# Tethered inspection ROV

**Who it is for**
- Survey crews who inspect quay walls, dams and water intakes, where a diver is slow to deploy or not allowed.
- We are a young company. The first three vehicles must be working with crews within four months, and the rest follow at 20 a year.

**What it must do**
- Send live video, looking at least 70° up and 70° down.
- Take sharp still pictures with flash. Their angle is set by hand before the dive, 20° up or down.
- Give at least 1,500 lm of light, and report depth and heading.
- Carry an extra instrument at the bow that weighs 0.5 kg in water.

**Targets**
- Depth 150 m, IP68, in fresh water and sea water.
- Push at least 80 N ahead, and 80 N up or down. It turns on the spot; sideways push isn't needed.
- Without power it rises by itself and floats level within 5°.
- Two people carry it: 32 kg at most.
- It passes a 650 x 550 mm opening and is at most 750 mm long, without its tether.
- No propeller can touch a flat wall.
- All propellers stop within 1 s of a lost link.
- When snagged, it takes a tether pull of 1,200 N from anywhere between straight up and level astern.

**What it connects to**
- Our surface console: isolated 280 V DC, 700 W for the vehicle.
- Its tether: 15 mm thick, with a supply pair, earth, a data pair with ground, and a coax. A cable grip with a thimble for 6 mm rope takes the pull.

**Who makes it**
- A small marine equipment firm with machine tools, fabrication and electronics benches, and the usual outside suppliers of castings, mouldings, printed plastics, cut sheet, coatings and subsea connectors.

**Design reasoning**

**Fifteen bar, and a weight for two people**

At 150 m the water presses with 1,025 x 9.81 x 150 = 1.5 MPa. The vehicle must also float, so each kilogram needs a litre of displacement. I aim at 28 kg, and every heavy choice costs float volume.

The electronics and the pilot's camera share one horizontal hull. Several small cans would each add seals and a lead. The hull is aluminium 6061 tube, 170 mm outside with a 4 mm wall. Hoop stress is 1.5 x 170 / 8 = 32 MPa, so buckling decides. With 371 mm between the end rings, 2.6E(t/D)^2.5 / (L/D) gives 7 MPa, over four times the load. Stainless steel of equal stiffness would need 2.65 mm, and the tube would weigh about 4.2 kg instead of 2.2.

The pilot must see far up and down. A flat acrylic window across the bow would need about 36 mm to stay at 10 MPa, and its rim would block the view. A dome 166 mm across with a 7 mm wall carries about 9 MPa. Its flange lies on a face O-ring under a threaded ring, with a rubber cushion and an acetal slip washer between, so that turning the ring doesn't drag the dome.

The stern cap has a 12 mm floor, at about 85 MPa if I treat it as simply supported. Both power converters sit on it, so their 50 W or so of heat goes straight to the water.

**Level without power**

Two sealed aluminium floats, 80 mm across, sit above the hull, and steel ballast sits at the skids. Each float lifts about 11 N net. Syntactic foam of the same volume would lift about as much, but needs casting and a skin; a tube needs sawing and two turned ends. The 2 mm float wall buckles near 5 MPa.

The frame is 22 x 2 mm aluminium tube. Sealed, it displaces 380 g per metre and weighs 339 g, so it carries itself. Turned plugs close its eight open ends.

Ballast is plates of 1.6 N in water, four at the bow and three at the stern. Three come off the bow for the 0.5 kg instrument, and two more go on each stack for sea water.

**Four propellers on 700 W**

Sideways push isn't asked for, so two stern propellers drive and steer, and two vertical ones dive and climb. A vectored layout with six of the same drives would take 6 x 2.7 A x 0.95 x 48 V = 740 W, above the supply.

Each drive is a bought 48 V, 100 W gearmotor that gives 0.82 N m at 1,100 rpm, or 94 W. An ideal 150 mm propeller would turn that into 68 N. At 55% efficiency I expect 46 N. The boards trip at 3.2 A, where torque is 0.97 N m; the Oldham coupling is rated at 1.6. Water pressure on the 8 mm shaft adds 75 N to the thrust, so the 608 bearings see about 120 N against a static rating above 1 kN. Two lip seals run on a hard-chromed track.

At the trip limit the four thrusters draw 585 W and the 12 V side about 36 W. At 92% conversion that is 675 W.

Hoops guard the propellers. The frame reaches 285 mm from the centre plane and the blade tips about 248 mm. The vertical blades clear their hoops by about 19 mm.

**Two cameras with different jobs**

The video camera tilts about the dome's centre, which keeps the picture alike at every angle. Camera, lens and converter are out of balance by about 0.023 N m. A 0.17 N m gearmotor through 2:1 gears gives about 0.3 N m, which leaves plenty for stiff leads. Pins stop it at 82° each way; the controller stops at 80°. A potentiometer reports the angle.

The still camera has its own housing above the bow, so crews can remove or change it without opening the main hull. Two hand knobs clamp it to the uprights through rubber washers, and pins in slots limit it to 22° each way. Four toggle latches hold its lid. The glass, 10 mm thick over a 42 mm opening, sees about 8 MPa.

The compass hangs in a round housing under the bow, over 220 mm from the thruster motors.

**When the tether snags**

The grip pulls on a stainless bail over the centre of mass, so the vehicle hangs level and the connector carries no load. Pulled from astern, the bail's legs come to rest on two pins at 30°, clear of the tether. The 10 mm rod is worst off at its crown. As a plain beam over the 79 mm between its legs it sees 1,200 x 79 / 4 = 24 N m, or about 240 MPa. I take cold-drawn 316 to yield near 450 MPa, which leaves a margin of 1.9. An 8 mm rod would see 460 MPa as a beam, and I estimate 380 with the fork keeping its legs from closing. That margin of 1.2 is too thin, since a bail that breaks lets a taut tether fly back at the crew. The fork and two arms that spread the pull are welded to the hull.

**Making twenty a year, the first three soon**

Nothing waits for a mould or a casting pattern. Pressure parts are sawn and turned from tube and bar. Welding distorts, so every seal seat beside a weld is finished afterwards. Frame tubes are bent, coped or both, with a 3 mm vent in each for welding and the leak test, welded shut last. Saddles and brackets are cut from sheet and rolled or bent, and steel bands hold the saddles, so accessories can change without new holes in the hull. Propellers are nylon, printed from powder, because moulded ones would need a mould for each hand.

Motors, converters, cameras, light modules, connectors, bearings and seals are bought. Six elbow connectors have a different shell for each voltage, so no plug fits a port of another voltage. Potted penetrators serve the pods and the compass, whose lead runs in a hose. Zinc anodes protect the aluminium in the sea; in fresh water they do little, and the coatings must.

**Putting it together and opening it again**

The frame is welded and painted first, then the thruster pods are banded on and built up. The bare hull slides aft into its cradles and takes two M6 screws. Saddles, bail and compass housing follow. Connectors, lamps and the tilt unit go into the open hull; the tray is plugged in at the stern and slid home, and the dome closes the hull. The floats and the still camera come last. For service the stern cap jacks off, and the tray comes out 400 mm still plugged in.

**What the brief gets**

- Depth and IP68: to be pressure-tested. The hull tube and the floats buckle at 7 and 5 MPa against 1.5, but the still camera's front wall, with its two holes, has yet to be worked out. The shaft seals are rated at 20 bar against 15; the connectors' depth rating is still to be confirmed with their supplier.
- Live view: met, 80° each way against 70°, though past 75° down the frame's cross tube stands in the middle of the picture, and near 80° up the still camera's flash stands just beside the middle when that camera is set nose-down. Still camera: its angle is met, 22° each way against 20°; sharpness and flash are to be tested in water.
- Light: met, 2,000 lm against 1,500 by the modules' rating. Depth: met, by the gauge, which reads to 30 bar against 15. Heading: to be tested with the motors running, since their magnets may disturb the compass, and again with the instrument fitted, since it sits only about 90 mm from the compass.
- Instrument: it fits up to 35 mm thick, but level trim with it isn't shown. Two band clamps, packed with the vehicle, hold it on the bow plate through four slots, about 3 mm clear of the compass housing; a thicker one needs a bracket of its own. It replaces 4.8 N of ballast and sits 65 mm further forward, which makes about 0.3 N m. The clamps weigh about 0.3 N in water, 260 mm ahead of the centre of mass, and add nearly 0.1 N m. Together that is 3° to 4° of trim, which with the 1° expected without it comes close to the 5° allowed, and about 2 N of lift is left; both are to be checked in the tank. Taking off the fourth bow plate too would cut the trim by nearly 3° and add 1.6 N of lift.
- Push: 92 N expected ahead and vertically; to be tested. Turning on the spot: met, with the stern pair opposed: 2 x 46 N x 173 mm = 16 N m.
- Rises and floats level: about 2.5 N of lift and 1° expected; to be trimmed in a tank.
- Mass: met, 28 kg estimated, and 29 with the ballast for the sea, against 32.
- Size: met, 677 x 572 x 500 mm with the still camera tilted up, against 750 x 650 x 550.
- Wall contact: met; the frame stands 37 mm beyond the blade tips at the sides and 6 mm beyond the spinners astern, and the floats 66 mm above the upper ones. Lost link: to be tested; power is cut after 0.5 s, and the propellers must run down within the next 0.5 s. Supply: 675 W of 700, not yet shown; the converters' data sheets must give at least 89%, or the trip limit comes down.
- Snag: to be proof-loaded. I estimate 240 MPa at the bail's crown and 80 MPa in the hull wall at full depth. Beside a weld 6061 yields near 110 MPa, so the hull wall is the weakest place.
- Four months: to be shown by the first build.

Some weak spots stay open. The tether pulls above the thrust line, and righting torque is only about 6.8 N m, so a 20 N level drag lifts the nose by 25° to 30°. Crews would have to fly with a slack tether in weak currents. Whether their sites allow that must be asked; if not, it needs more float above and ballast below. One flooded side rail costs 3.5 N, more than the spare lift, so it would sink; one ballast plate off each stack would raise that lift to 5.7 N. The M4 holes inside the stern cap end 2.6 mm below its outer face, and the drill's point only 1.6 mm below it, so their drilling depth must be held. The lip seals wear and need regular vacuum tests.

design.py (build123d, millimetres) builds the pieces and their assembly, and ends with product, the parts list, where each made piece names the folder of its shop programs. Its other words: bodies: what moves as one, the first standing still; joins: how the copies of a body hold; joints: a tree, each at 0 in the pose drawn; holds_by: the pair that keeps a setting, or hand, or load; stops: copies that meet at the end of a range; couples: gears, screws, belts and cables; cables: drawn only; order: each copy with the way it comes from, and how far; show: about six seconds of the product at work; slack: loose by nature, but captive; yearly: how many are made in a year; spec: the ratings, loads, sizes and flows of such a product; drives: what moves each axis; tools: tool points with their payload; balances: it walks, flies, swims or balances. Part 1 of 5:

FILE: design.py
"""Tethered inspection ROV: pressure hull with a tilting camera behind a dome, four thrusters, twin floats, a still camera and a tube frame.

It works to a depth of 150 m, floats level, and rises by itself without power.
x is to port, y is aft from the dome's centre, z is up from the floor.
"""

from math import acos, asin, atan, atan2, cos, degrees, hypot, pi, radians, sin, sqrt, tan

from build123d import *


# ---------------------------------------------------------------- stock and standards
PITCH = {1.6: 0.35, 2.5: 0.45, 3: 0.5, 4: 0.7, 6: 1.0, 8: 1.25}  # ISO metric coarse
CLEAR = {1.6: 1.8, 2.5: 2.9, 3: 3.4, 4: 4.5, 6: 6.6, 8: 8.5}  # clearance holes, ISO 273
GROOVE = {1.5: (1.2, 2.0), 2: (1.5, 2.7), 2.5: (2.0, 3.3), 3: (2.4, 4.0), 3.5: (2.75, 4.8)}  # O-ring cord: depth, width, ISO 3601-2
SHEET, SHEET_R, PLATE = 3.04, 4, 4.76  # sheet, its inside bend radius, plate
PLAY = 0.08  # off the diameter of a sealed spigot
PIN_FIT = 0.02  # a dowel's hole is reamed so much under size
LEAD = 0.5  # lead-in chamfer
MOUTH = {2: (2, 2.5), 2.5: (2.4, 3), 3.5: (3, 4)}  # O-ring cord: how much wider a turned bore's lead-in begins, and its length
SEAL_LEAD = 60  # the cone that leads an O-ring into a drilled or milled seat
AXIS_Z = 205  # hull axis

# ---------------------------------------------------------------- frame
TUBE_D, TUBE_WALL = 22, 2
COPE_SHORT = 6  # a coped end stops this far from the axis of the tube that it meets
COPE, CURVE_COPE, SKEW_COPE = (TUBE_D, 0), (23, 0.2), (23, 0.35)  # hole saw, and how far it cuts beyond that axis: on a straight, on a bend, askew
VENT_D = 3  # in every tube: it lets the air out while the frame is welded; it takes the leak test, is welded shut last, and is drawn open
RAIL_X, RAIL_Z, SKID_Z = 274, 187, TUBE_D / 2
STERN_Y = 567
SWEEP_Y, SWEEP_R, SWEEP_ANGLE, NOSE_R = 135, 320, 30, 96  # the rail sweeps down, then turns back into the skid
RAIL_SPAN = SWEEP_R * (1 - cos(radians(SWEEP_ANGLE))) + NOSE_R * (1 + cos(radians(SWEEP_ANGLE)))
RAIL_LEAN = degrees(asin((RAIL_Z - SKID_Z) / RAIL_SPAN))
SKID_X = RAIL_X - RAIL_SPAN * cos(radians(RAIL_LEAN))
NOSE_Y = SWEEP_Y - (SWEEP_R - NOSE_R) * sin(radians(SWEEP_ANGLE))
SKID_END_Y = STERN_Y + 18
CROSS_ANGLE = 38  # round the nose bend from the skid
CROSS_RISE = NOSE_R * (1 - cos(radians(CROSS_ANGLE)))
CROSS_X, CROSS_Y, CROSS_Z = SKID_X + CROSS_RISE * cos(radians(RAIL_LEAN)), NOSE_Y - NOSE_R * sin(radians(CROSS_ANGLE)), SKID_Z + CROSS_RISE * sin(radians(RAIL_LEAN))
CROSS_SKEW = degrees(asin(sin(radians(CROSS_ANGLE)) * cos(radians(RAIL_LEAN))))
CROSS_ROLL = degrees(atan(tan(radians(CROSS_ANGLE)) * sin(radians(RAIL_LEAN))))
HOOP_R, HOOP_END_X = 106, 72
HOOP_X, HOOP_Z = RAIL_X - HOOP_R, RAIL_Z + HOOP_R
STERN_END_X = 68
STAY_D, STAY_X = 11, 153
LEG_R, LEG_ANGLE, BOW_LEG_Y, STERN_LEG_Y = 50, 47, 115, 472
POD_LEG_Y, POD_LEG_ANGLE = 436, 35
CRADLE_ARC, CRADLE_L = 38, 52
BOW_CRADLE_Y, BOW_CRADLE_L, STERN_CRADLE_Y = 101, 70, 464
CRADLE_THREAD = 10.5  # an M6 screw holds each bow cradle to the bow section's shoulder, and takes a knock from ahead or astern
POD_CRADLE_ARC, POD_CRADLE_L, POD_CRADLE_Y = 80, 96, 420  # a rubber liner lies in it
PLATE_HALF = round(SKID_X - TUBE_D / 2 - 0.1, 1)
BALLAST_L, BALLAST_W, BALLAST_T, BALLAST_Y = 254, 62, 1.52, (68, 522)
BALLAST_PLATES = 4, 3  # at the bow and the stern, for fresh water, where each weighs 1.6 N: three of the bow's come off for the payload, and two more go on each stack for the sea
BALLAST_HOLES = [(sx * 118, sy * 20) for sx in (1, -1) for sy in (1, -1)]
APRON_Y = 26  # the bow plate bends up here, toward the cross tube
APRON_SLOPE = degrees(atan2(CROSS_Z - SKID_Z, APRON_Y - CROSS_Y))
APRON_L = hypot(CROSS_Z - SKID_Z, APRON_Y - CROSS_Y) - TUBE_D / 2 - 0.1
ANODE_X, ANODE_AT, ANODE_D, ANODE_T = 85, 18, 22, 8  # zinc buttons: two under the bow plate, and one on each housing that paint or rubber parts from the hull
ANODE_STUD_OUT, BLIND_THREAD = 7, 6.1  # a housing's button sits on a stud in a blind hole
PAYLOAD_X, PAYLOAD_AT, PAYLOAD_SLOT = 25, (14, 44), (14, 4)  # slots in the bow plate's slope: two worm-drive clamps hold an instrument up to 35 thick, clear of the chin housing
TIE_X, TIE_W, TIE_T, TIE_HOLE, TIE_EDGE = (-120, -40, 40, 120), 4, 1.2, 6, 8
RAIL_TIE_Y, TAILED_TIE_ANGLE, TIE_TAIL = 192, 5, 28  # the starboard tie lies so far round the rail's sweep, and keeps its tail
TUBE_PLUG_T, TUBE_PLUG_L = 3, 4  # turned plugs, welded all round, shut the frame against the depth
SLEEVE_D, SLEEVE_L, SOFT_GRIP = 26, 38, 0.6  # rubber sleeves and plugs are so much tighter than their seats
BUMPER_LAPS = [(0, 20, 26), (20, 26, 30), (26, 44, 33), (44, 62, 32), (62, 80, 33), (80, 92, 32), (92, 98, 29)]  # from and to, round the nose bend; diameter

# ---------------------------------------------------------------- hull
HULL_D, HULL_BORE = 170, 162  # between its end rings the tube buckles at 7 MPa, over four times the depth's pressure
DOME_D, DOME_WALL, DOME_FLANGE_D, DOME_SEAT_Y = 166, 7, 180, 14
DOME_SEAL = 166, 3  # O-ring
CUSHION_T, CUSHION_GAP = 1, 0.85  # rubber cushions and liners, free and squeezed
SLIP_T = 0.5  # the ring turns on a greased acetal washer, and leaves the dome and its O-ring still
RING_D, RING_Y, RING_BORE, RING_THREAD = 195, (2, 33), 168, (184, 2)
RING_SCREWS, RING_SCREW_Y = 4, 9  # a hook spanner takes their heads
BOW_D, BOW_END_Y, BOW_BORE = 186, 138, 154
BULKHEAD_Y, BULKHEAD_PCD, SHOULDER_BORE, SHOULDER_L, BOW_AFT_BORE = 70, 143, 132, 12, 167
BOW_RECESSES = (168, 26), (174, 37)  # diameter, start: they lighten the bow, whose weight goes lower as ballast
SOCKET_L, SOCKET_D = 6, HULL_D + 0.3  # the hull tube lies in sockets
COLLAR_D, COLLAR_Y = 182, (509, 549)
CAP_T, CAP_SPIGOT, CAP_POCKET_D, CAP_FLOOR = 10, 24, 146, 2
CAP_SEAL, CAP_SEAL_AT = 3.5, (8, 17)
CAP_SCREWS, CAP_PCD = 6, 172
CAP_JACKS = 3  # tapped holes between the screws: M4 x 35 screws in them jack the cap past both O-rings
CAP_PORTS, CAP_PORT_THREAD = [(24, -48), (-24, -48)], (12, 1.5)  # depth gauge and vacuum plug
EARTH_AT, EARTH_ANGLE, EARTH_THREAD, LUG_T, TOOTH_WASHER_T = (0, -42), 9, 8, 0.8, 0.5  # earth screws: one inside the cap, two at the top of the bow's shoulder
BOSS_D, BOSS_FOOT, BOSS_H, BOSS_THREAD = 30, 40, 11, (16, 1.5)
BOSS_HOLE_D = 17  # wire way through the wall behind a boss; it clears the tap
TETHER_Y, FEED_Y, FEED_ANGLE, KEEL_Y = 228, 317, 28, (245, 420)
HULL_PORTS = [(TETHER_Y, 180), (FEED_Y, FEED_ANGLE), (FEED_Y, -FEED_ANGLE), (KEEL_Y[0], 0), (KEEL_Y[1], 0)]  # place, angle from the keel
ELBOW_AF, ELBOW_AXIS, ELBOW_REACH, PLUG_L = 26, 18, 32, 48
SHELLS = {"Tether": (20, 1), "Thruster": (18, 1), "Camera": (16, 1), "Compass": (14, 1)}  # each voltage has a shell of its own, so no plug fits a wrong port
BAND_W, BAND_T = 12, 0.6
BOW_BAND_Y, ANODE_BAND_Y, FLOAT_BAND_Y, STERN_BAND_Y = 94, (148, 197), 288, 447
HULL_ANODE_ARC, HULL_ANODE_L, HULL_ANODE_ZINC = 20, 65, (33, 10)  # on the keel: its strap lies under two bands, and the zinc between them
LOCATOR_D, LOCATOR_L, LOCATOR_DEPTH = 4, 8, 5  # pins under the bow band locate the saddles on the hull
PAD_D, PAD_Y, PAD_T = 28, 48, 12

# ---------------------------------------------------------------- tray
TRAY_DROP, TRAY_HALF, TRAY_Y = 36, 56, (160, COLLAR_Y[1] - CAP_FLOOR)
TRAY_TOP = AXIS_Z - TRAY_DROP
TRAY_FLANGE_HALF, TRAY_FLANGE_H, TRAY_SCREW_X, TRAY_SCREW_DROP = 30, 26, 18, 18
TRAY_WINDOW_Y, TRAY_WINDOW, GROMMET_T = 298, (80, 20), 1.5
TRAY_FOOT_D, TRAY_FOOT_BORE, TRAY_FOOT_T, TRAY_FOOT_SPAN = HULL_BORE - 2, 134, 10, (-40, 62)  # open above and below, so that it slides past the leads
BOARD_T, STANDOFF_L, STANDOFF_D = 1.6, 10, 4.2
BOARD_Z = TRAY_TOP - SHEET + STANDOFF_L
CONTROL_SIZE, CONTROL_AT = (104, 84), (0, 214)
DRIVER_SIZE, DRIVER_AT = (52, 68), [(28, 344), (-28, 344), (28, 416), (-28, 416)]
BOARD_EDGE = 4  # from a board's edge to its screws
DRIVER_SOCKETS = {"supply": (0, 27), "motor": (-8, -27), "command": (9, -27)}
CONTROL_SOCKETS = {"supply": (46, 24), "link": (46, 7), "depth": (46, -10), "video": (-46, 24), "still": (-46, 7), "compass": (-46, -10), "leak": (0, 36),
                   "driver 1": (33, 36), "driver 2": (-33, 36), "driver 3": (16, 36), "driver 4": (-16, 36),
                   "lamp 1": (34, -36), "lamp 2": (-34, -36), "pot": (18, -36), "tilt": (-18, -36), "camera": (0, -36), "pod 1": (46, -25), "pod 2": (-46, -25)}
VIDEO_AT, VIDEO_SIZE = (-26, 272), (40, 26, 12)
DRYER_AT = 28, 272
BUS_AT, BUS_SIZE = (26, 480), (36, 22, 14)
FUSE_AT, FUSE_SIZE = (-26, 480), (36, 22, 18)
PROBE_AT, PROBE_SIZE = (0, 365), (20, 16, 36)
EAR_T, EAR_L = 2, 4  # mounting ears of the modules, and how far their screws stand off
CONVERTERS = [((-20, 0), (61, 57.9, 12.7), (50.8, 48.26)), ((32, 0), (36.8, 57.9, 12.7), (26.2, 47.2))]  # DOSA half brick and quarter brick: place, size, holes
BRICK_PINS = [  # DOSA: between the two rows; the output pins' diameter; the places along the input row and along the output row, facing the pins
    (48.26, 2.03, {"+in": -17.78, "on/off": -7.62, "case": 7.62, "-in": 17.78}, {"+out": -17.78, "+sense": -7.62, "trim": 0, "-sense": 7.62, "-out": 17.78}),
    (50.8, 1.57, {"+in": -7.62, "on/off": 0, "-in": 7.62}, {"+out": -7.62, "+sense": -3.81, "trim": 0, "-sense": 3.81, "-out": 7.62})]
BRICK_THREAD, BRICK_PIN_D, BRICK_PIN_PLAY, BRICK_SPACER, BRICK_SPACER_D = 8.5, 1.02, 0.25, 3, 5
SUPPLY_SIZE, SUPPLY_Z = (106, 64), CONVERTERS[0][1][2] + BRICK_SPACER  # the board on the converters' pins
SUPPLY_SOCKETS = {"280 V": (-40, 12), "48 V": (11, -8), "12 V": (41, -8)}
SUPPLY_COVER, SUPPLY_COVER_T, SUPPLY_LEAD_D = (110, 68, 47), 1.5, 6  # no finger reaches 280 V when the cap is out

# ---------------------------------------------------------------- camera tilt
CAMERA_DOWN, CAMERA_RANGE = 60, 82  # to the stops; the controller keeps within 80
TILT_STOP_D, TILT_STOP_R, TILT_STOP_ANGLE, TILT_PIN_L, TILT_PIN_SEAT, TILT_STOP_L = 3, 18, 20, 26, 7, 12  # a pin in the mount, so far below its back, meets two in the port cheek
CAMERA_W, CAMERA_BACK, CAMERA_FRONT = 29, 21, 17
BARREL_D, BARREL_END, HOOD_D, HOOD_END = 28, 44, 30, 65
MOUNT_HALF, MOUNT_TOP, MOUNT_SCREWS = 22, 3, (-15, 11)
CHEEK_X, CHEEK_T, CHEEK_R, CHEEK_FOOT, CHEEK_TOP, CHEEK_LOW, CHEEK_NOSE = 43.5, 3.42, 4, 20, 47, 22, 16
CHEEK_SCREWS, CHEEK_SCREW_X = (-12, 36), 31
BAR_Y, BAR_W, BAR_T, BAR_SCREW_GAP, BAR_THREAD = 22, 22, 6.35, 12, 7
TILT_BEARING = 6, 13, 5, 15, 1.1  # F686: bore, outside, width, flange, its thickness
TILT_SEAT = TILT_BEARING[1] - 0.01
AXLE_D, AXLE_SEAT, AXLE_OUT, AXLE_FLAT = 8, 7, 12, 4.5
GEAR_MODULE, WHEEL_TEETH, PINION_TEETH, GEAR_W, BACKLASH = 0.8, 48, 24, 6, 0.1
GEAR_CENTRES = GEAR_MODULE * (WHEEL_TEETH + PINION_TEETH) / 2
WHEEL_HUB_D, WHEEL_HUB_L, WHEEL_SCREW_R, WHEEL_CBORE = 28, 9, 9, 4
PINION_HUB_D, PINION_HUB_L = 10, 4.5
TILT_MOTOR_SIZE, TILT_MOTOR_SCREWS, TILT_SHAFT_D = (12, 10, 12, 15), 9, 3  # N20, 1000:1: width, thickness, gearbox, can
POT_SCREWS, POT_T = 26, 7
BULKHEAD_D, MIDDLE_WINDOW_D, SIDE_WINDOW_D, SIDE_WINDOW_X = 152, 32, 16, 56
EARTH_NOTCH = 36, 43  # in the bulkhead: its width, and its floor over the axis

# ---------------------------------------------------------------- thrusters; along a pod, 0 is the end of its tube
POD_X, POD_Y, POD_CANT = 173, 285, 2
POD_D, POD_BORE, POD_SEAT_D, POD_SEAT_L, POD_NECK_D, POD_TAPER = 72, 62, 63, 30, 69, 16
POD_UP, POD_DOWN, POD_AFT = 63, 74, 199  # from the crossing of the two pods' axes
POD_COPE_SHORT, POD_WAY_D = 19, 24
POD_SCREWS, POD_SCREW_Z, POD_SCREW_START, POD_SCREW_SEAT = 4, -8, -30, 34
POD_MOUTH_D, POD_RAMP_Z = 65, (-11, -14)  # the head's O-ring passes the screw holes free, and is squeezed only behind them
POD_CAP_T, POD_CAP_SEAT, POD_CAP_THREAD, POD_CAP_L, POD_CAP_BORE = 22, 65, (64, 1.5), 19, 54
POD_CAP_WALL = 10  # its floor lies 16 under the motor, and 6 under the plugs on the motor's tabs
TEST_THREAD, TEST_PLUG_L, POD_PROBE_X, POD_PROBE_SIZE = (8, 1), 8, -18, (8, 14, 1.5)  # in each cap: a port for the vacuum test, which also drains the pair of pods, and a leak probe
POD_CAP_HOLE_D, POD_CAP_PCD, POD_ANODE_R = 4, 50, 21  # for a pin spanner, and the anode
POD_BAND_Y = 384, 459
GLAND_THREAD, GLAND_L, GLAND_STUD, GLAND_BORE = (12, 1.5), 20, 6, 7.5  # the cores leave the potting through the hollow stud
HEAD_NOSE, HEAD_NOSE_D, HEAD_BACK, HEAD_SEAL_Z = 20, 50, -28, -19
SHAFT_D, BEARING_D, BEARING_W = 8, 22, 7  # 608, and seals 8 x 22 x 7
SHAFT_COLLAR_L, PROP_SEAT_D = 2, 7  # the bearings go on from behind the collar, and the seals pass the pin's hole free: nothing scores their track or lips
BEARING_Z, SPACER_D, SPACER_L = (-9, -20), 11.5, 4
SEAL_Z = 2, 13  # a spacer, packed with grease, carries the outer seal against the depth
CLIP_D, CLIP_T, CLIP_GROOVE = 7.6, 0.8, 0.9  # DIN 471
FLANGE_D, FLANGE_BORE, FLANGE_PCD, FLANGE_SCREWS, FLANGE_CBORE, FLANGE_THREAD = 58, 18, 50, 3, 7, 9
MOTOR_Z, MOTOR_D, MOTOR_GEAR_L, MOTOR_L, MOTOR_BOSS, MOTOR_PCD, MOTOR_SHAFT_L, MOTOR_FLAT = -45, 42, 28, 88, (25, 2.5), 32, 10, 3
MOTOR_TAB_R, MOTOR_TAB = 14, (0.8, 6.3, 8)  # two DIN 46244 tabs on the motor's back
FLAG_SIZE, FLAG_BARREL_D, FLAG_REACH, FLAG_BORE, FLAG_CRIMP = (4.5, 9, 10), 4, 11, 2.5, 7.5  # their insulated flag plugs, from which the cores leave sideways
COUPLING_D, COUPLING_HUB_L, COUPLING_DISC_T, COUPLING_TENON = 16, 7, 6, (4, 2.4)  # an Oldham coupling takes up 0.5 between the two shafts' axes
PIN_D, PIN_L, PIN_Z = 3, 20, 23.5
PROP_D, PROP_BLADES, PROP_PITCH, BLADE_Z, BLADE_EDGE, BLADE_START = 150, 3, 100, 44, 1.2, 15
BLADE_ROWS = [(12, 32, 7), (28, 46, 5.5), (42, 58, 4.5), (55, 64, 3.6), (65, 62, 3), (72, 50, 2.6), (76, 34, 2.4)]  # radius, chord, thickness
HUB_Z, HUB_D, HUB_CBORE, NUT_Z = (21.5, 61), (48, 34), 19, 53
SHAFT_END, SPINNER_L = 72, 27
SPINNER_HOLE_D, SPINNER_HOLE_Z = 3, 20  # for a tommy bar
HEAD_TURNS = 90, 270, 90, 0  # vertical port and starboard, stern port and starboard

# ---------------------------------------------------------------- lamps; along a lamp, 0 is its stub
LAMP_X, LAMP_Y, LAMP_DOWN = 147, 57, 15
LAMP_CAP_D, LAMP_CAP_Z, LAMP_SEAT_D, LAMP_THREAD, LAMP_WAY_D = 43, (-17, 15), 32, (30, 1), 10
LAMP_D, LAMP_FLARE, LAMP_NOSE = 39, 64, 81
BEZEL_D, BEZEL_THREAD, BEZEL_WINDOW, BEZEL_LIP, BEZEL_GRIP = 52, (46, 1), 39, 3, 9
BEZEL_HOLES, BEZEL_HOLE_D, BEZEL_HOLE_DEPTH = 8, 7, 0.4
GLASS_T, LAMP_GLASS_D, LAMP_SEAL = 5, 44, 39
LED_D, LED_BASE_D, LED_L, LED_BASE_L = 35, 27, 15, 20
STUB_D, STUB_FLANGE_D, STUB_FLANGE_L, STUB_SPIGOT, STUB_AF = 18, 28, 12, 12, 16
WIRE_SEAL_D, WIRE_SEAL_L, STUB_BORE, LAMP_WIRE_D, LAMP_WIRE_GAP = 6, 10, 4.5, 1.6, 2.4  # the wires' seal bears on the step to the narrower bore
STUB_SEAL = 19, 1.5  # O-ring in the flange's face
STUB_SEAT, STUB_SCREW_X, STUB_SEAL_X, STUB_TIP = 19.5, 15.5, 8.5, 6  # from the lamp's axis
STUB_MOUTH_D, STUB_MOUTH_X = 14, 12.5  # the spigot's O-ring passes the set screw's hole free

# ---------------------------------------------------------------- still camera; along its housing, 0 is the pivot
PIVOT_Y, PIVOT_Z, STILL_DOWN = 94, 399, 22
UPRIGHT_X, UPRIGHT_W, UPRIGHT_FOOT_Z, JOG_Z, JOG_L, JOG_ANGLE = 104, 35, 194, 356, 25, 20
UPRIGHT_TOP_X = UPRIGHT_X - JOG_L * sin(radians(JOG_ANGLE))
UPRIGHT_SADDLE_Y, UPRIGHT_SADDLE_ANGLE, UPRIGHT_SCREW_Z, RIB_GAP, RIB_T = 104, 100, (204, 236), 24, 7.94
COVER_T, COVER_L, COVER_DEPTH = 1.52, 79, 11
STOP_R, STOP_D = 10.8, 4  # stop pin in a slot under the knob
WASHER_D, WASHER_T, KNOB_D, KNOB_H = 32, 1.5, 37, 19
STILL_D, STILL_BORE, STILL_FRONT, STILL_WALL = 126, 114, 83, 12
STILL_RECESS_D, STILL_RECESS_SLOPE = 120, 10  # keeps the top of the vehicle light; the wall that is left buckles at ten times the depth's pressure
STILL_SEAM_Z, SEAM_W, SEAM_DEPTH = 66, 1.5, 0.3
LID_SEAT_D, LID_SEAT_L = 115, 16  # bored after welding
STILL_FLANGE_D, STILL_FLANGE_Z, STILL_BACK, LID_T, LID_SPIGOT, LID_POCKET = 130, -32, -46, 12, 14, 104
LID_PIN_D, LID_PIN_L, LID_PIN_R, LID_PIN_DEPTH = 3, 10, 62, 6  # clocks the lid
PRY_D, PRY_DEPTH, PRY_ANGLE = 10, 2, -20  # two notches start the lid
HANDLE_SCREW_GAP, HANDLE_H, HANDLE_W, HANDLE_FOOT, LID_ANODE_AT = 90, 30, 14, 5, (0, -36)  # on the lid's back
PIVOT_BOSS_D, PIVOT_BOSS_FOOT = 33, 43
PIVOT_BOSS_H = UPRIGHT_TOP_X - WASHER_T - STILL_D / 2
STILL_PORT_Z, STILL_PORT_ANGLE = 35, -28
LATCH_ANGLES, LATCH_Z, LATCH_SCREW_GAP = (45, 135, 225, 315), -14, 24
LATCH_PAD, LATCH_THREAD = (35, 22, 7), 5.6  # across, along, over the housing; blind, so that the drill stays out of the pressure wall
WINDOW_AT, WINDOW_D, WINDOW_H, WINDOW_SEAT, WINDOW_THREAD, WINDOW_BORE = (0, -13), 73, 12, 58, (56, 1.5), 42
WINDOW_GLASS, RETAINER_THREAD, RETAINER_BORE, RETAINER_T, RETAINER_Z = (50, 10), (56, 1), 45, 4, 7
WINDOW_WASHER_T = 1  # the toughened glass lies between two acetal washers; 150 m bend it with 8 MPa
WINDOW_NUT_D, WINDOW_NUT_T = 68, 7
STROBE_AT, STROBE_D, STROBE_NOSE, STROBE_STUD, STROBE_WAY_D = (-24, 37), 34, 30, (20, 1.5), 10
STROBE_FOOT_SEAL = 23, 2  # O-ring in the front wall
STROBE_CAP_D, STROBE_THREAD, STROBE_WINDOW, STROBE_GLASS_D, STROBE_SEAL, FLASH = 47, (40, 1), 32, 38, 33, (28, 18)
STILL_CAMERA, STILL_CAMERA_Z, STILL_SCREWS = (48, 50, 72), -20, (-8, 36)
SHELF_W, SHELF_H, SHELF_FRONT, SHELF_SCREWS = 44, 40, 46, [(12, -10), (-12, -10)]

# ---------------------------------------------------------------- chin housing, floats, bail
CHIN_Y, CHIN_D, CHIN_Z, CHIN_H, CHIN_BORE, CHIN_FLOOR = 82, 135, 58, 31, 104, 8
CHIN_LID_D, CHIN_LID_T, CHIN_SPIGOT, CHIN_CEILING, CHIN_SEAL_Z = 129, 6, 9, -5, -5
CHIN_SCREWS, CHIN_PCD, CHIN_SCREW_START, CHIN_THREAD = 6, 114, -42, 11  # they bite before the O-ring seals, and draw the cup home against the air in it
CHIN_GLAND_ANGLE, CHIN_GLAND_Z, CHIN_SPOT, CHIN_ANODE_AT = 65, 16, 0.8, (-46, 0)
CLASP_W, CLASP_T, CLASP_LIP, CLASP_TAB, CLASP_SCREW_Z, CLASP_HOLE_D = 9.53, 6, 9, 7, 4.5, 4  # the wide hole lets the lip be set down on the lid
COMPASS_SIZE, COMPASS_THREAD = (36, 28, 10), 5  # under the lid, which its saddle and pin keep in line with the hull
FLOAT_X, FLOAT_Z, FLOAT_D, FLOAT_WALL, FLOAT_Y, FLOAT_SPIGOT = 88, 364, 80, 2, (252, 548), 10
FLOAT_R = hypot(FLOAT_X, FLOAT_Z - AXIS_Z)
FLOAT_ANGLE = degrees(atan2(FLOAT_X, AXIS_Z - FLOAT_Z))
FLOAT_WEB_Y, FLOAT_STRAP_Y = (276, 461), (264, 449)
FOOT_ARC, FOOT_L, NEST_ARC, WEB_WAIST = 28, 44, 60, 24
BAIL_D, BAIL_Y, BAIL_HALF, BAIL_EYE_Z = 10, 267, 37, 319  # the pivot lies over the centre of mass, so the vehicle hangs level on its tether
BAIL_BLOCK_T, BAIL_FOOT_HALF, BAIL_EAR, BAIL_NOTCH_D = 12.7, 17, 9, 29  # a fork, welded on the hull; the tether's plug passes through it
BUSH_D, BUSH_BORE, BUSH_FLANGE, BUSH_PLAY = 9, 6.2, (13, 1.6), 0.3  # the bail swings into line with the pull
BAIL_LEAN, BAIL_LEG, BAIL_GABLE, BAIL_R, BAIL_FLAT, BAIL_EDGE, BAIL_THREAD = 77, 62, 20, 15, 28, 9, 13
BAIL_LOW, BAIL_PIN_D, BAIL_PIN_L, BAIL_PIN_AT = 30, 6, 16, 16  # pulled from astern, its legs lie on two pins, so far from the pivot, and it stays so many degrees over the tether
BAIL_ARM_T, BAIL_ARM_X, BAIL_ARM_R, BAIL_ARM_ROOT = 9.53, 26, 8, (-9, 6)  # the arms that carry those pins, behind the fork's ears
BAIL_ARM_KNEE, BAIL_ARM_FOOT, BAIL_ARM_ANKLE = 24, (40, 65), -24  # they reach over the floats' saddles and their band, and stay the fork on the hull


# ---------------------------------------------------------------- sketches and features
UP = Align.CENTER, Align.CENTER, Align.MIN
DOWN = Align.CENTER, Align.CENTER, Align.MAX
SIDES = 1, -1  # port, starboard


def rad(size):
    """A rounded corner, where a plain number is a chamfer."""
    return "round", size


def outline(*points, plane=Plane.XY):
    """A face through (x, y) or (x, y, corner)."""
    with BuildSketch(plane) as face:
        with BuildLine():
            Polyline(*[p[:2] for p in points], close=True)
        make_face()
        for x, y, corner in (p for p in points if len(p) > 2):
            vertex = face.vertices().sort_by_distance((x, y, 0))[0]
            if isinstance(corner, tuple):
                fillet(vertex, corner[1])
            else:
                chamfer(vertex, corner)
    return face.sketch


def turned(*points):
    """The half section of a round piece, through (diameter, z) or (diameter, z, corner)."""
    return outline(*[(d / 2, *rest) for d, *rest in points], plane=Plane.XZ)


def annulus(inner, outer, z0, z1):
    return turned((inner, z0), (outer, z0), (outer, z1), (inner, z1))


def seal_groove(seat, cord, z, inside=False):
    """The groove of a radial O-ring, in a spigot or inside a bore."""
    depth, width = GROOVE[cord]
    return annulus(*((seat - 1, seat + 2 * depth) if inside else (seat - 2 * depth, seat + 1)), z - width / 2, z + width / 2)


def seal_mouth(seat, cord, z, inward):
    """The lead-in of a bore that opens at z, from its mouth to the seat; inward: 1 if the bore runs toward +z."""
    wider, long = MOUTH[cord]
    return [(seat + wider, z), (seat, z + inward * long)]


def face_groove(seal, z0, z1):
    """The groove of an O-ring in a face; its inner wall carries the ring against the depth."""
    bore, cord = seal
    return annulus(bore, bore + 2 * GROOVE[cord][1], z0, z1)


def minor(thread):
    return round(thread[0] - 1.1 * thread[1], 1)


def relief(thread):
    return thread[0] - 1.5 * thread[1]


def polar(r, angle):
    """A point at an angle from +y toward +x."""
    return r * sin(radians(angle)), r * cos(radians(angle))


def radial(r, z, angle=0, count=1):
    """Places on a round face, looking outward."""
    return [Rot(0, 0, angle + k * 360 / count) * Pos(r, 0, z) * Rot(0, 90, 0) for k in range(count)]


def circle_of(pcd, z, count, angle=0):
    return [Pos(*polar(pcd / 2, 90 - angle - k * 360 / count), z) for k in range(count)]


def corners(size, edge):
    return [(sx * (size[0] / 2 - edge), sy * (size[1] / 2 - edge)) for sx in SIDES for sy in SIDES]


def ears(size):
    return [(side * (size[0] / 2 + EAR_L), 0) for side in SIDES]


def tap_drill_depth(size, depth):
    return depth + 2 * PITCH[size]


class TappedHole(BasePartObject):
    """A blind metric thread, with its tap drill and the drill's point."""

    def __init__(self, size, depth):
        core, drilled = size - PITCH[size], tap_drill_depth(size, depth)
        with BuildPart() as hole:
            revolve(turned((0, 0.5), (size, 0.5), (size, -depth), (core, -depth), (core, -drilled), (0, -drilled - 0.3 * core)), Axis.Z)
        super().__init__(hole.part, mode=Mode.SUBTRACT)


class DrilledHole(BasePartObject):
    """A blind hole that ends in the drill's point."""

    def __init__(self, d, depth):
        with BuildPart() as hole:
            revolve(turned((0, 0.5), (d, 0.5), (d, -depth), (0, -depth - 0.3 * d)), Axis.Z)
        super().__init__(hole.part, mode=Mode.SUBTRACT)


def arc_section(radius, arc, thick):
    """A rolled strip on a cylinder, centred on +y."""
    with BuildSketch() as strip:
        with BuildLine():
            inner = CenterArc((0, 0), radius, 90 - arc / 2, arc)
            outer = CenterArc((0, 0), radius + thick, 90 - arc / 2, arc)
            Line(inner @ 0, outer @ 0)
            Line(inner @ 1, outer @ 1)
        make_face()
    return strip.sketch


def folded(thickness, radius, *points, plane=Plane.XY):
    """The section of a bent sheet along its middle line."""
    with BuildSketch(plane) as section:
        with BuildLine():
            FilletPolyline(*points, radius=radius + thickness / 2)
        trace(line_width=thickness)
    return section.sketch


def gear_section(teeth):
    """Involute teeth of 20 degrees; one tooth points along +x."""
    pitch_r = GEAR_MODULE * teeth / 2
    base_r, root_r, tip_r = pitch_r * cos(radians(20)), pitch_r - 1.25 * GEAR_MODULE, pitch_r + GEAR_MODULE
    involute = lambda r: tan(acos(min(base_r / r, 1))) - acos(min(base_r / r, 1))
    half = lambda r: degrees((pi * GEAR_MODULE / 2 - BACKLASH) / (2 * pitch_r) + involute(pitch_r) - involute(r))
    radii = [root_r + (tip_r - root_r) * k / 4 for k in range(5)]
    with BuildSketch() as gear:
        with BuildLine():
            for k in range(teeth):
                middle, step = 90 + k * 360 / teeth, 360 / teeth
                rising = Spline(*[polar(r, middle - half(r)) for r in radii])
                falling = Spline(*[polar(r, middle + half(r)) for r in reversed(radii)])
                RadiusArc(rising @ 1, falling @ 0, tip_r)
                RadiusArc(falling @ 1, polar(root_r, middle + step - half(root_r)), root_r)
        make_face()
    return gear.sketch


def route_path(route):
    """The centre line of a bent tube, from the origin along +x; a length is a straight, (angle, radius) a bend toward +y."""
    with BuildLine() as path:
        at, heading = Vector(0, 0, 0), Vector(1, 0, 0)
        for step in route:
            part = JernArc(at, heading, step[1], step[0]) if isinstance(step, tuple) else Line(at, at + heading * step)
            at, heading = part @ 1, part % 1
    return path.wire()


def tube_section(plane=Plane.YZ):
    with BuildSketch(plane) as section:
        Circle(TUBE_D / 2)
        Circle(TUBE_D / 2 - TUBE_WALL, mode=Mode.SUBTRACT)
    return section.sketch


# ---------------------------------------------------------------- frame
def leg_route(radius):
    """From the skid straight up, then toward the hull's axis, as far as the cradle."""
    tangent = LEG_R * tan(radians(LEG_ANGLE / 2))
    knee = AXIS_Z - SKID_X / tan(radians(LEG_ANGLE))
    return [knee - SKID_Z - COPE_SHORT - tangent, (LEG_ANGLE, LEG_R), SKID_X / sin(radians(LEG_ANGLE)) - radius - SHEET - tangent]


RAIL_ROUTE = [STERN_Y - COPE_SHORT - SWEEP_Y, (SWEEP_ANGLE, SWEEP_R), (180 - SWEEP_ANGLE, NOSE_R), SKID_END_Y - NOSE_Y]
STERN_HOOP_ROUTE = [HOOP_X - STERN_END_X, (180, HOOP_R), 2 * HOOP_X, (180, HOOP_R), HOOP_X - STERN_END_X]
GUARD_ROUTE = [HOOP_X - HOOP_END_X, (180, HOOP_R), HOOP_X - HOOP_END_X]
BOW_LEG_ROUTE, STERN_LEG_ROUTE = leg_route(BOW_D / 2), leg_route(HULL_D / 2)
POD_KNEE = (POD_X - SKID_X) / sin(radians(POD_LEG_ANGLE))
POD_LEG_ROUTE = [POD_KNEE - COPE_SHORT - LEG_R * tan(radians(POD_LEG_ANGLE / 2)), (POD_LEG_ANGLE, LEG_R),
                 RAIL_Z - POD_D / 2 - CUSHION_GAP - SHEET - SKID_Z - POD_KNEE * cos(radians(POD_LEG_ANGLE)) - LEG_R * tan(radians(POD_LEG_ANGLE / 2))]
STRUT_L = RAIL_Z - HOOP_R - SKID_Z
VENT_AT = 16  # from a tube's coped end
RAIL_VENT, GUARD_VENT, STERN_HOOP_VENT = [Pos(x, y + TUBE_D / 2) * Rot(-90, 0, 0) for x, y in ((40, 0), (40, 2 * HOOP_R), (-STERN_END_X, 2 * HOOP_R))]  # on straights, away from the welds


def coped_tube(route):
    """A bent tube whose start is coped for a tube that runs along z."""
    with BuildPart() as tube:
        sweep(tube_section(), route_path(route))
        with Locations((-COPE_SHORT, 0, 0)):
            Cylinder(COPE[0] / 2, 2 * TUBE_D, mode=Mode.SUBTRACT)
        with Locations((VENT_AT, 0, TUBE_D / 2)):
            Hole(VENT_D / 2, 2 * TUBE_WALL)
    return tube.part


def make_side_rail():
    with BuildPart() as rail:
        sweep(tube_section(), route_path(RAIL_ROUTE))
        with Locations(Pos(-COPE_SHORT - CURVE_COPE[1], 0, 0) * Rot(-RAIL_LEAN, 0, 0)):
            Cylinder(CURVE_COPE[0] / 2, 2 * TUBE_D, mode=Mode.SUBTRACT)
        with Locations(RAIL_VENT):
            Hole(VENT_D / 2, 2 * TUBE_WALL)
    return rail.part


def make_other_rail():
    with BuildPart() as rail:
        add(mirror(make_side_rail(), Plane.XY, mode=Mode.PRIVATE))
    return rail.part


def make_stern_hoop():
    with BuildPart() as hoop:
        sweep(tube_section(), route_path(STERN_HOOP_ROUTE))
        with Locations(STERN_HOOP_VENT):
            Hole(VENT_D / 2, 2 * TUBE_WALL)
    return hoop.part


def make_guard_hoop():
    with BuildPart() as hoop:
        sweep(tube_section(), route_path(GUARD_ROUTE))
        with Locations(GUARD_VENT):
            Hole(VENT_D / 2, 2 * TUBE_WALL)
    return hoop.part


def make_bow_leg():
    return coped_tube(BOW_LEG_ROUTE)


def make_stern_leg():
    return coped_tube(STERN_LEG_ROUTE)


def make_pod_leg():
    return coped_tube(POD_LEG_ROUTE)


def straight_tube(span, copes):
    """A tube along z between two others, span apart; copes: the cutter and its turn at each end."""
    with BuildPart() as tube:
        extrude(tube_section(Plane.XY.offset(COPE_SHORT)), span - 2 * COPE_SHORT)
        for z, ((d, beyond), turn), side in zip((0, span), copes, SIDES):
            with Locations(Pos(0, 0, z - side * beyond) * Rot(*turn)):
                Cylinder(d / 2, 3 * TUBE_D, mode=Mode.SUBTRACT)
        with Locations(*radial(TUBE_D / 2, span / 2)):
            Hole(VENT_D / 2, 2 * TUBE_WALL)
    return tube.part


CROSS_COPES = [(SKEW_COPE, (90 + side * CROSS_SKEW, 0, 0)) for side in SIDES]
POST_COPES = [(COPE, (90, 0, 0)), (CURVE_COPE, (90, 0, 0))]
STRUT_COPES = [(COPE, (90, 0, 0)), (COPE, (0, 90, 0))]


def make_cross_tube():
    return straight_tube(2 * CROSS_X, CROSS_COPES)


def make_guard_post():
    return straight_tube(HOOP_R, POST_COPES)


def make_stern_strut():
    return straight_tube(STRUT_L, STRUT_COPES)


STAY_L = STERN_Y - POD_Y - HOOP_R - TUBE_D


def make_guard_stay():
    with BuildPart() as stay:
        Cylinder(STAY_D / 2, STAY_L, align=UP)
    return stay.part


def cradle(radius, arc, length, thick=SHEET):
    with BuildPart() as plate:
        extrude(arc_section(radius, arc, thick), length / 2, both=True)
    return plate.part


def locator_hole(middle):
    """The hole for a locating pin, in a plate whose middle lies so far aft."""
    with BuildSketch() as hole:
        with Locations((0, BOW_BAND_Y - middle)):
            Circle(LOCATOR_D / 2 + 0.1)
    return hole.sketch


def bow_saddle(hole):
    with BuildPart() as plate:
        add(cradle(BOW_D / 2, CRADLE_ARC, CRADLE_L))
        extrude(Plane.XZ * hole, BOW_D, both=True, mode=Mode.SUBTRACT)
    return plate.part


CRADLE_SCREW_Y = BULKHEAD_Y + SHOULDER_L / 2
CRADLE_HOLE = radial(BOW_D / 2 + SHEET, CRADLE_SCREW_Y - BOW_CRADLE_Y, 90)[0]


def make_bow_cradle():
    with BuildPart() as plate:
        add(cradle(BOW_D / 2, CRADLE_ARC, BOW_CRADLE_L))
        with Locations(CRADLE_HOLE):
            Hole(CLEAR[6] / 2, 2 * SHEET)
    return plate.part


def make_upright_saddle():
    return bow_saddle(locator_hole(UPRIGHT_SADDLE_Y))


def make_chin_saddle():
    return bow_saddle(locator_hole(BOW_BAND_Y))


def make_hull_cradle():
    return cradle(HULL_D / 2, CRADLE_ARC, CRADLE_L)


def make_pod_cradle():
    return cradle(POD_D / 2 + CUSHION_GAP, POD_CRADLE_ARC, POD_CRADLE_L)


def make_pod_liner():
    return cradle(POD_D / 2, POD_CRADLE_ARC, POD_CRADLE_L, CUSHION_T)


BOW_PLATE_END = BALLAST_Y[0] + BALLAST_W / 2 - APRON_Y
BOW_PLATE_LINE = [(BOW_PLATE_END, 0), (0, 0), polar(APRON_L, APRON_SLOPE - 90)]
APRON = Rot(-APRON_SLOPE, 0, 0)  # the bow plate's sloping part, about its bend


def make_bow_plate():
    with BuildPart() as plate:
        extrude(folded(SHEET, SHEET_R, *BOW_PLATE_LINE, plane=Plane.YZ), PLATE_HALF, both=True)
        with Locations(*[(x, BALLAST_Y[0] - APRON_Y + y) for x, y in BALLAST_HOLES]):
            Hole(CLEAR[4] / 2, SHEET)
        with Locations(*[APRON * Pos(side * ANODE_X, -ANODE_AT) for side in SIDES]):
            Hole(CLEAR[4] / 2, SHEET)
        with Locations(*[APRON * Pos(x, TIE_EDGE - APRON_L) for x in TIE_X]):
            Hole(TIE_HOLE / 2, SHEET)
        with Locations(*[APRON * Pos(side * PAYLOAD_X, -at) for side in SIDES for at in PAYLOAD_AT]):
            Box(*PAYLOAD_SLOT, 2 * SHEET, mode=Mode.SUBTRACT)
    return plate.part


def make_stern_plate():
    with BuildPart() as plate:
        with BuildSketch():
            Rectangle(2 * PLATE_HALF, BALLAST_W)
            with Locations(*BALLAST_HOLES):
                Circle(CLEAR[4] / 2, mode=Mode.SUBTRACT)
        extrude(amount=SHEET)
    return plate.part


def make_ballast_plate():
    with BuildPart() as plate:
        with BuildSketch():
            RectangleRounded(BALLAST_L, BALLAST_W, 4)
        extrude(amount=BALLAST_T)
        with Locations(*BALLAST_HOLES):
            Hole(CLEAR[4] / 2)
    return plate.part


def make_tube_plug():
    shank = TUBE_D - 2 * TUBE_WALL - 0.2
    with BuildPart() as plug:
        revolve(turned((0, TUBE_PLUG_T), (TUBE_D, TUBE_PLUG_T, rad(2)), (TUBE_D, 0), (shank, 0), (shank, -TUBE_PLUG_L, LEAD), (0, -TUBE_PLUG_L)), Axis.Z)
    return plug.part


# ---------------------------------------------------------------- hull; z runs aft and +y to the keel
LOCATOR_HOLES = [radial(BOW_D / 2, BOW_BAND_Y, 90 - angle)[0] for angle in (0, UPRIGHT_SADDLE_ANGLE, -UPRIGHT_SADDLE_ANGLE)]
CRADLE_THREADS = [radial(BOW_D / 2, CRADLE_SCREW_Y, 90 - side * LEG_ANGLE)[0] for side in SIDES]
HULL_EARTHS = [Rot(0, 0, side * EARTH_ANGLE) * Pos(0, -BULKHEAD_PCD / 2, BULKHEAD_Y) * Rot(0, 180, 0) for side in (-1, 1)]


def make_bow_section():
    with BuildPart() as bow:
        revolve(turned((BOW_BORE, DOME_SEAT_Y, LEAD), (relief(RING_THREAD), DOME_SEAT_Y), (relief(RING_THREAD), DOME_SEAT_Y + 3), (RING_THREAD[0], DOME_SEAT_Y + 4.5),
                       (RING_THREAD[0], RING_Y[1] - 3), (relief(RING_THREAD), RING_Y[1] - 3), (relief(RING_THREAD), RING_Y[1] + 1), (BOW_D, RING_Y[1] + 1, LEAD),
                       (BOW_D, BOW_END_Y, 2), (SOCKET_D, BOW_END_Y, LEAD), (SOCKET_D, BOW_END_Y - SOCKET_L), (BOW_AFT_BORE, BOW_END_Y - SOCKET_L),
                       (BOW_AFT_BORE, BULKHEAD_Y + SHOULDER_L, rad(2)), (SHOULDER_BORE, BULKHEAD_Y + SHOULDER_L), (SHOULDER_BORE, BULKHEAD_Y), (BOW_BORE, BULKHEAD_Y)), Axis.Z)
        for d, start in BOW_RECESSES:
            revolve(annulus(BOW_BORE - 1, d, start, BULKHEAD_Y - 1), Axis.Z, mode=Mode.SUBTRACT)
        revolve(face_groove(DOME_SEAL, DOME_SEAT_Y, DOME_SEAT_Y + GROOVE[DOME_SEAL[1]][0]), Axis.Z, mode=Mode.SUBTRACT)
        with Locations(*[place * Rot(180, 0, 0) for place in circle_of(BULKHEAD_PCD, BULKHEAD_Y, 4, 45)]):
            TappedHole(4, 8)
        with Locations(*HULL_EARTHS):
            TappedHole(4, EARTH_THREAD)
        with Locations(*LOCATOR_HOLES):
            DrilledHole(LOCATOR_D - PIN_FIT, LOCATOR_DEPTH)
        with Locations(*CRADLE_THREADS):
            TappedHole(6, CRADLE_THREAD)
        with Locations(*radial(BOW_D / 2, LAMP_Y, count=2)):
            Hole(BOSS_HOLE_D / 2, 20)
    return bow.part


HULL_TUBE_Y = BOW_END_Y - SOCKET_L, COLLAR_Y[0] + SOCKET_L


def make_hull_tube():
    with BuildPart() as tube:
        revolve(annulus(HULL_BORE, HULL_D, *HULL_TUBE_Y), Axis.Z)
        with Locations(*[radial(HULL_D / 2, y, 90 - angle)[0] for y, angle in HULL_PORTS]):
            Hole(BOSS_HOLE_D / 2, 10)
    return tube.part


def make_stern_collar():
    front, back = COLLAR_Y
    with BuildPart() as collar:
        revolve(turned((SOCKET_D, front, LEAD), (HULL_D + 5, front), (COLLAR_D, front + 12), (COLLAR_D, back, LEAD), *seal_mouth(HULL_BORE, CAP_SEAL, back, -1),
                       (HULL_BORE, front + SOCKET_L), (SOCKET_D, front + SOCKET_L)), Axis.Z)
        with Locations(*circle_of(CAP_PCD, back, CAP_SCREWS)):
            TappedHole(4, 10)
    return collar.part


CONVERTER_HOLES = [(at[0] + x, at[1] + y) for at, _, holes in CONVERTERS for x, y in corners(holes, 0)]
JACK_HOLES = circle_of(CAP_PCD, CAP_T, CAP_JACKS, 180 / CAP_SCREWS)
TRAY_SCREWS = [(side * TRAY_SCREW_X, TRAY_DROP + TRAY_SCREW_DROP) for side in SIDES]

def make_stern_cap():
    with BuildPart() as cap:
        revolve(turned((0, CAP_T), (COLLAR_D, CAP_T, rad(2)), (COLLAR_D, 0, LEAD), (HULL_BORE - PLAY, 0), (HULL_BORE - PLAY, -CAP_SPIGOT, 1), (CAP_POCKET_D, -CAP_SPIGOT, LEAD),
                       (CAP_POCKET_D, -CAP_FLOOR, rad(1)), (0, -CAP_FLOOR)), Axis.Z)
        for z in CAP_SEAL_AT:
            revolve(seal_groove(HULL_BORE, CAP_SEAL, -z), Axis.Z, mode=Mode.SUBTRACT)
        with Locations(*circle_of(CAP_PCD, CAP_T, CAP_SCREWS)):
            Hole(CLEAR[4] / 2, CAP_T + 1)
        with Locations(*JACK_HOLES):
            Hole(4 / 2, CAP_T + 1)
        with Locations(*CAP_PORTS):
            Hole(CAP_PORT_THREAD[0] / 2)
        with Locations(*[Pos(*at, -CAP_FLOOR) * Rot(180, 0, 0) for at in (*CONVERTER_HOLES, *ears(SUPPLY_COVER))]):
            TappedHole(3, BRICK_THREAD)
        with Locations(*[Pos(*at, -CAP_FLOOR) * Rot(180, 0, 0) for at in (*TRAY_SCREWS, EARTH_AT)]):
            TappedHole(4, EARTH_THREAD)
    return cap.part


RING_LIP_Y = DOME_SEAT_Y - DOME_WALL - CUSHION_GAP - SLIP_T
RING_SCREW_AT = radial(RING_D / 2, RING_SCREW_Y, 45, RING_SCREWS)


def make_bow_ring():
    front, back = RING_Y
    with BuildPart() as ring:
        revolve(turned((RING_BORE, front, LEAD), (RING_D, front, rad(3)), (RING_D, back, 1), (RING_THREAD[0], back), (RING_THREAD[0], DOME_SEAT_Y + 1),
                       (minor(RING_THREAD), DOME_SEAT_Y + 1), (minor(RING_THREAD), RING_LIP_Y), (RING_BORE, RING_LIP_Y)), Axis.Z)
        with Locations(*RING_SCREW_AT):
            Hole(3 / 2, 9)
    return ring.part


def make_dome():
    """The crown is at +z."""
    with BuildPart() as dome:
        with BuildSketch(Plane.XZ) as section:
            Circle(DOME_D / 2)
            Rectangle(DOME_D, DOME_D / 2, align=(Align.CENTER, Align.MAX), mode=Mode.SUBTRACT)
            Rectangle(DOME_D, DOME_SEAT_Y, align=(Align.CENTER, Align.MAX))
            with Locations((0, -DOME_SEAT_Y)):
                Rectangle(DOME_FLANGE_D, DOME_WALL, align=(Align.CENTER, Align.MIN))
            Circle(DOME_D / 2 - DOME_WALL, mode=Mode.SUBTRACT)
            Rectangle(DOME_D - 2 * DOME_WALL, DOME_SEAT_Y, align=(Align.CENTER, Align.MAX), mode=Mode.SUBTRACT)
            split(bisect_by=Plane.YZ)
        revolve(axis=Axis.Z)
    return dome.part


def cushion(outer, inner, thick=CUSHION_T):
    with BuildPart() as ring:
        with BuildSketch():
            Circle(outer / 2)
            Circle(inner / 2, mode=Mode.SUBTRACT)
        extrude(amount=thick)
    return ring.part


def make_dome_cushion():
    return cushion(DOME_FLANGE_D, DOME_D)


def make_slip_washer():
    return cushion(DOME_FLANGE_D + 1, DOME_D + 1, SLIP_T)


def boss_drop(radius, foot):
    """How far a boss's foot reaches below the crest of the cylinder that it is welded on."""
    return round(radius - sqrt(radius**2 - foot**2 / 4) + 0.05, 1)


def boss(radius, d=BOSS_D, foot=BOSS_FOOT, height=BOSS_H, bore=BOSS_THREAD[0]):
    """A boss with a flared foot, coped for a cylinder along y whose crest is at z = 0."""
    flare, drop = (foot - d) / 2 - 0.5, boss_drop(radius, foot)
    with BuildPart() as body:
        revolve(turned((bore, -drop), (foot, -drop), (foot, 0.8), (d, 0.8, rad(flare)), (d, height, LEAD), (bore, height)), Axis.Z)
        with Locations((0, 0, -radius)):
            Cylinder(radius, 2 * foot, rotation=(90, 0, 0), mode=Mode.SUBTRACT)
    return body.part


def make_hull_boss():
    return boss(HULL_D / 2)


def make_lamp_boss():
    return boss(BOW_D / 2)


# ---------------------------------------------------------------- tray
BOARD_POSTS = [(at[0] + x, at[1] + y) for size, at in [(CONTROL_SIZE, CONTROL_AT), *[(DRIVER_SIZE, at) for at in DRIVER_AT]] for x, y in corners(size, BOARD_EDGE)]
MODULE_SCREWS = [(at[0] + x, at[1]) for size, at in ((VIDEO_SIZE, VIDEO_AT), (BUS_SIZE, BUS_AT), (FUSE_SIZE, FUSE_AT)) for x, _ in ears(size)]
PROBE_SCREWS = [(PROBE_AT[0] + x, PROBE_AT[1]) for x, _ in ears(PROBE_SIZE)]
TRAY_PLAN = [(TRAY_FLANGE_HALF, TRAY_Y[0] + 10), (TRAY_HALF, TRAY_Y[0] + 10), (TRAY_HALF, TRAY_Y[1] - 40), (TRAY_FLANGE_HALF, TRAY_Y[1] - 12)]
TRAY_ENDS = TRAY_Y[0] + SHEET / 2, TRAY_Y[1] - SHEET / 2
TRAY_LINE = [(TRAY_ENDS[0], -TRAY_FLANGE_H), *[(y, -SHEET / 2) for y in TRAY_ENDS], (TRAY_ENDS[1], -TRAY_FLANGE_H)]


def make_tray():
    """Its top is z = 0."""
    with BuildPart() as tray:
        extrude(folded(SHEET, SHEET_R, *TRAY_LINE, plane=Plane.YZ), TRAY_FLANGE_HALF, both=True)
        extrude(outline(*TRAY_PLAN, *[(-x, y) for x, y in reversed(TRAY_PLAN)]), SHEET, dir=(0, 0, -1))
        with BuildSketch():
            with Locations((0, TRAY_WINDOW_Y)):
                SlotOverall(*TRAY_WINDOW)
            with Locations(*BOARD_POSTS):
                Circle(STANDOFF_D / 2)
            with Locations(*MODULE_SCREWS, *PROBE_SCREWS):
                Circle(3 / 2)
        extrude(amount=-SHEET, mode=Mode.SUBTRACT)
        for y, d in zip(TRAY_ENDS, (3, CLEAR[4])):
            with Locations(*[Pos(side * TRAY_SCREW_X, y, -TRAY_SCREW_DROP) * Rot(90, 0, 0) for side in SIDES]):
                Hole(d / 2, SHEET)
    return tray.part


def make_tray_foot():
    top, bottom = TRAY_FOOT_SPAN
    with BuildPart() as foot:
        with BuildSketch():
            Circle(TRAY_FOOT_D / 2)
            with Locations((0, top)):
                Rectangle(TRAY_FOOT_D, bottom - top, align=(Align.CENTER, Align.MIN), mode=Mode.INTERSECT)
        extrude(amount=TRAY_FOOT_T)
        with BuildSketch() as window:
            Circle(TRAY_FOOT_BORE / 2)
            with Locations((0, TRAY_DROP)):
                Rectangle(TRAY_FOOT_D, TRAY_FOOT_D, align=(Align.CENTER, Align.MIN), mode=Mode.SUBTRACT)
            fillet(window.vertices().group_by(Axis.Y)[-1], 6)
        extrude(amount=TRAY_FOOT_T, mode=Mode.SUBTRACT)
        with Locations(*TRAY_SCREWS):
            Hole(CLEAR[3] / 2)
    return foot.part


def bare_board(size):
    with BuildPart() as board:
        with BuildSketch():
            Rectangle(*size)
            with Locations(*corners(size, BOARD_EDGE)):
                Circle(3.2 / 2, mode=Mode.SUBTRACT)
        extrude(amount=BOARD_T)
    return board.part


def make_control_board():
    return bare_board(CONTROL_SIZE)


def make_driver_board():
    return bare_board(DRIVER_SIZE)


def brick_pins(k):
    """Each pin of a converter by its name: its place from the converter's middle, its diameter, and its hole in the board."""
    gap, thick, *rows = BRICK_PINS[k]
    sizes = {name: ((x, side * gap / 2), thick if name.endswith("out") else BRICK_PIN_D) for side, row in zip(SIDES, rows) for name, x in row.items()}
    return {name: (at, d, round(d + BRICK_PIN_PLAY, 1)) for name, (at, d) in sizes.items()}


def make_supply_board():
    with BuildPart() as board:
        with BuildSketch():
            Rectangle(*SUPPLY_SIZE)
            with Locations(*CONVERTER_HOLES):
                Circle(3.2 / 2, mode=Mode.SUBTRACT)
            for k, (middle, *_) in enumerate(CONVERTERS):
                for at, _, hole in brick_pins(k).values():
                    with Locations(Pos(*middle) * Pos(*at)):
                        Circle(hole / 2, mode=Mode.SUBTRACT)
        extrude(amount=BOARD_T)
    return board.part


def make_supply_cover():
    """It stands on the cap's floor; each lead is threaded through a hole over its socket."""
    wide, high, deep = SUPPLY_COVER
    with BuildPart() as cover:
        add(module(SUPPLY_COVER))
        Box(wide - 2 * SUPPLY_COVER_T, high - 2 * SUPPLY_COVER_T, deep - SUPPLY_COVER_T, align=UP, mode=Mode.SUBTRACT)
        with Locations(*SUPPLY_SOCKETS.values()):
            Hole(SUPPLY_LEAD_D / 2)
    return cover.part


# ---------------------------------------------------------------- camera tilt
CHEEK_BACK = BULKHEAD_Y - SHEET
BAR_Z = CHEEK_TOP - BAR_T / 2 - 1
CHEEK_PLAN = [(CHEEK_BACK, -CHEEK_LOW), (-CHEEK_NOSE, -CHEEK_LOW, rad(6)), (-CHEEK_NOSE, 6, rad(10)), (BAR_Y - BAR_W / 2 - 2, 32), (BAR_Y - BAR_W / 2 - 2, CHEEK_TOP, rad(2)), (CHEEK_BACK, CHEEK_TOP)]
BAR_SCREWS = [(BAR_Y + side * BAR_SCREW_GAP / 2, BAR_Z) for side in SIDES]
PORT_CHEEK_HOLES = [((0, side * POT_SCREWS / 2), 3) for side in SIDES]
TILT_PIN_AT = polar(TILT_STOP_R, 180 + TILT_STOP_ANGLE)
TILT_STOPS = [polar(TILT_STOP_R, 90 + TILT_STOP_ANGLE - side * (CAMERA_RANGE + 2 * degrees(asin(TILT_STOP_D / 2 / TILT_STOP_R)))) for side in SIDES]
STARBOARD_CHEEK_HOLES = [((GEAR_CENTRES, 0), 4.2), *[((GEAR_CENTRES + side * TILT_MOTOR_SCREWS / 2, 0), CLEAR[1.6]) for side in SIDES]]


def make_bulkhead():
    with BuildPart() as plate:
        with BuildSketch():
            Circle(BULKHEAD_D / 2)
            Circle(MIDDLE_WINDOW_D / 2, mode=Mode.SUBTRACT)
            with GridLocations(2 * SIDE_WINDOW_X, 0, 2, 1):
                Circle(SIDE_WINDOW_D / 2, mode=Mode.SUBTRACT)
            with Locations((0, -EARTH_NOTCH[1])):
                RectangleRounded(EARTH_NOTCH[0], BULKHEAD_D / 2, 4, align=(Align.CENTER, Align.MAX), mode=Mode.SUBTRACT)
            with Locations(*circle_of(BULKHEAD_PCD, 0, 4, 45)):
                Circle(CLEAR[4] / 2, mode=Mode.SUBTRACT)
            with Locations(*[(side * CHEEK_SCREW_X, -z) for side in SIDES for z in CHEEK_SCREWS]):
                Circle(CLEAR[3] / 2, mode=Mode.SUBTRACT)
        extrude(amount=SHEET)
    return plate.part


def cheek_line(side):
    x, y = side * (CHEEK_X + CHEEK_T / 2), CHEEK_BACK - CHEEK_T / 2
    return [(x, -CHEEK_NOSE), (x, y), (side * (CHEEK_X - CHEEK_FOOT), y)]


def cheek(side, holes):
    """One side of the yoke, about the dome's centre, with a foot that turns inward."""
    x, y = cheek_line(side)[1]
    with BuildPart() as plate:
        extrude(folded(CHEEK_T, CHEEK_R, *cheek_line(side)), CHEEK_TOP, both=True)
        extrude(outline(*CHEEK_PLAN, plane=Plane.YZ), 2 * CHEEK_X, both=True, mode=Mode.INTERSECT)
        for at, d in [((0, 0), TILT_SEAT), *[(at, CLEAR[3]) for at in BAR_SCREWS], *holes]:
            with Locations(Pos(x, *at) * Rot(0, 90, 0)):
                Hole(d / 2, CHEEK_T)
        with Locations(*[Pos(side * CHEEK_SCREW_X, y, z) * Rot(90, 0, 0) for z in CHEEK_SCREWS]):
            Hole(3 / 2, CHEEK_T)
    return plate.part


def make_port_cheek():
    return cheek(1, [*PORT_CHEEK_HOLES, *[(at, TILT_STOP_D - PIN_FIT) for at in TILT_STOPS]])


def make_starboard_cheek():
    return cheek(-1, STARBOARD_CHEEK_HOLES)
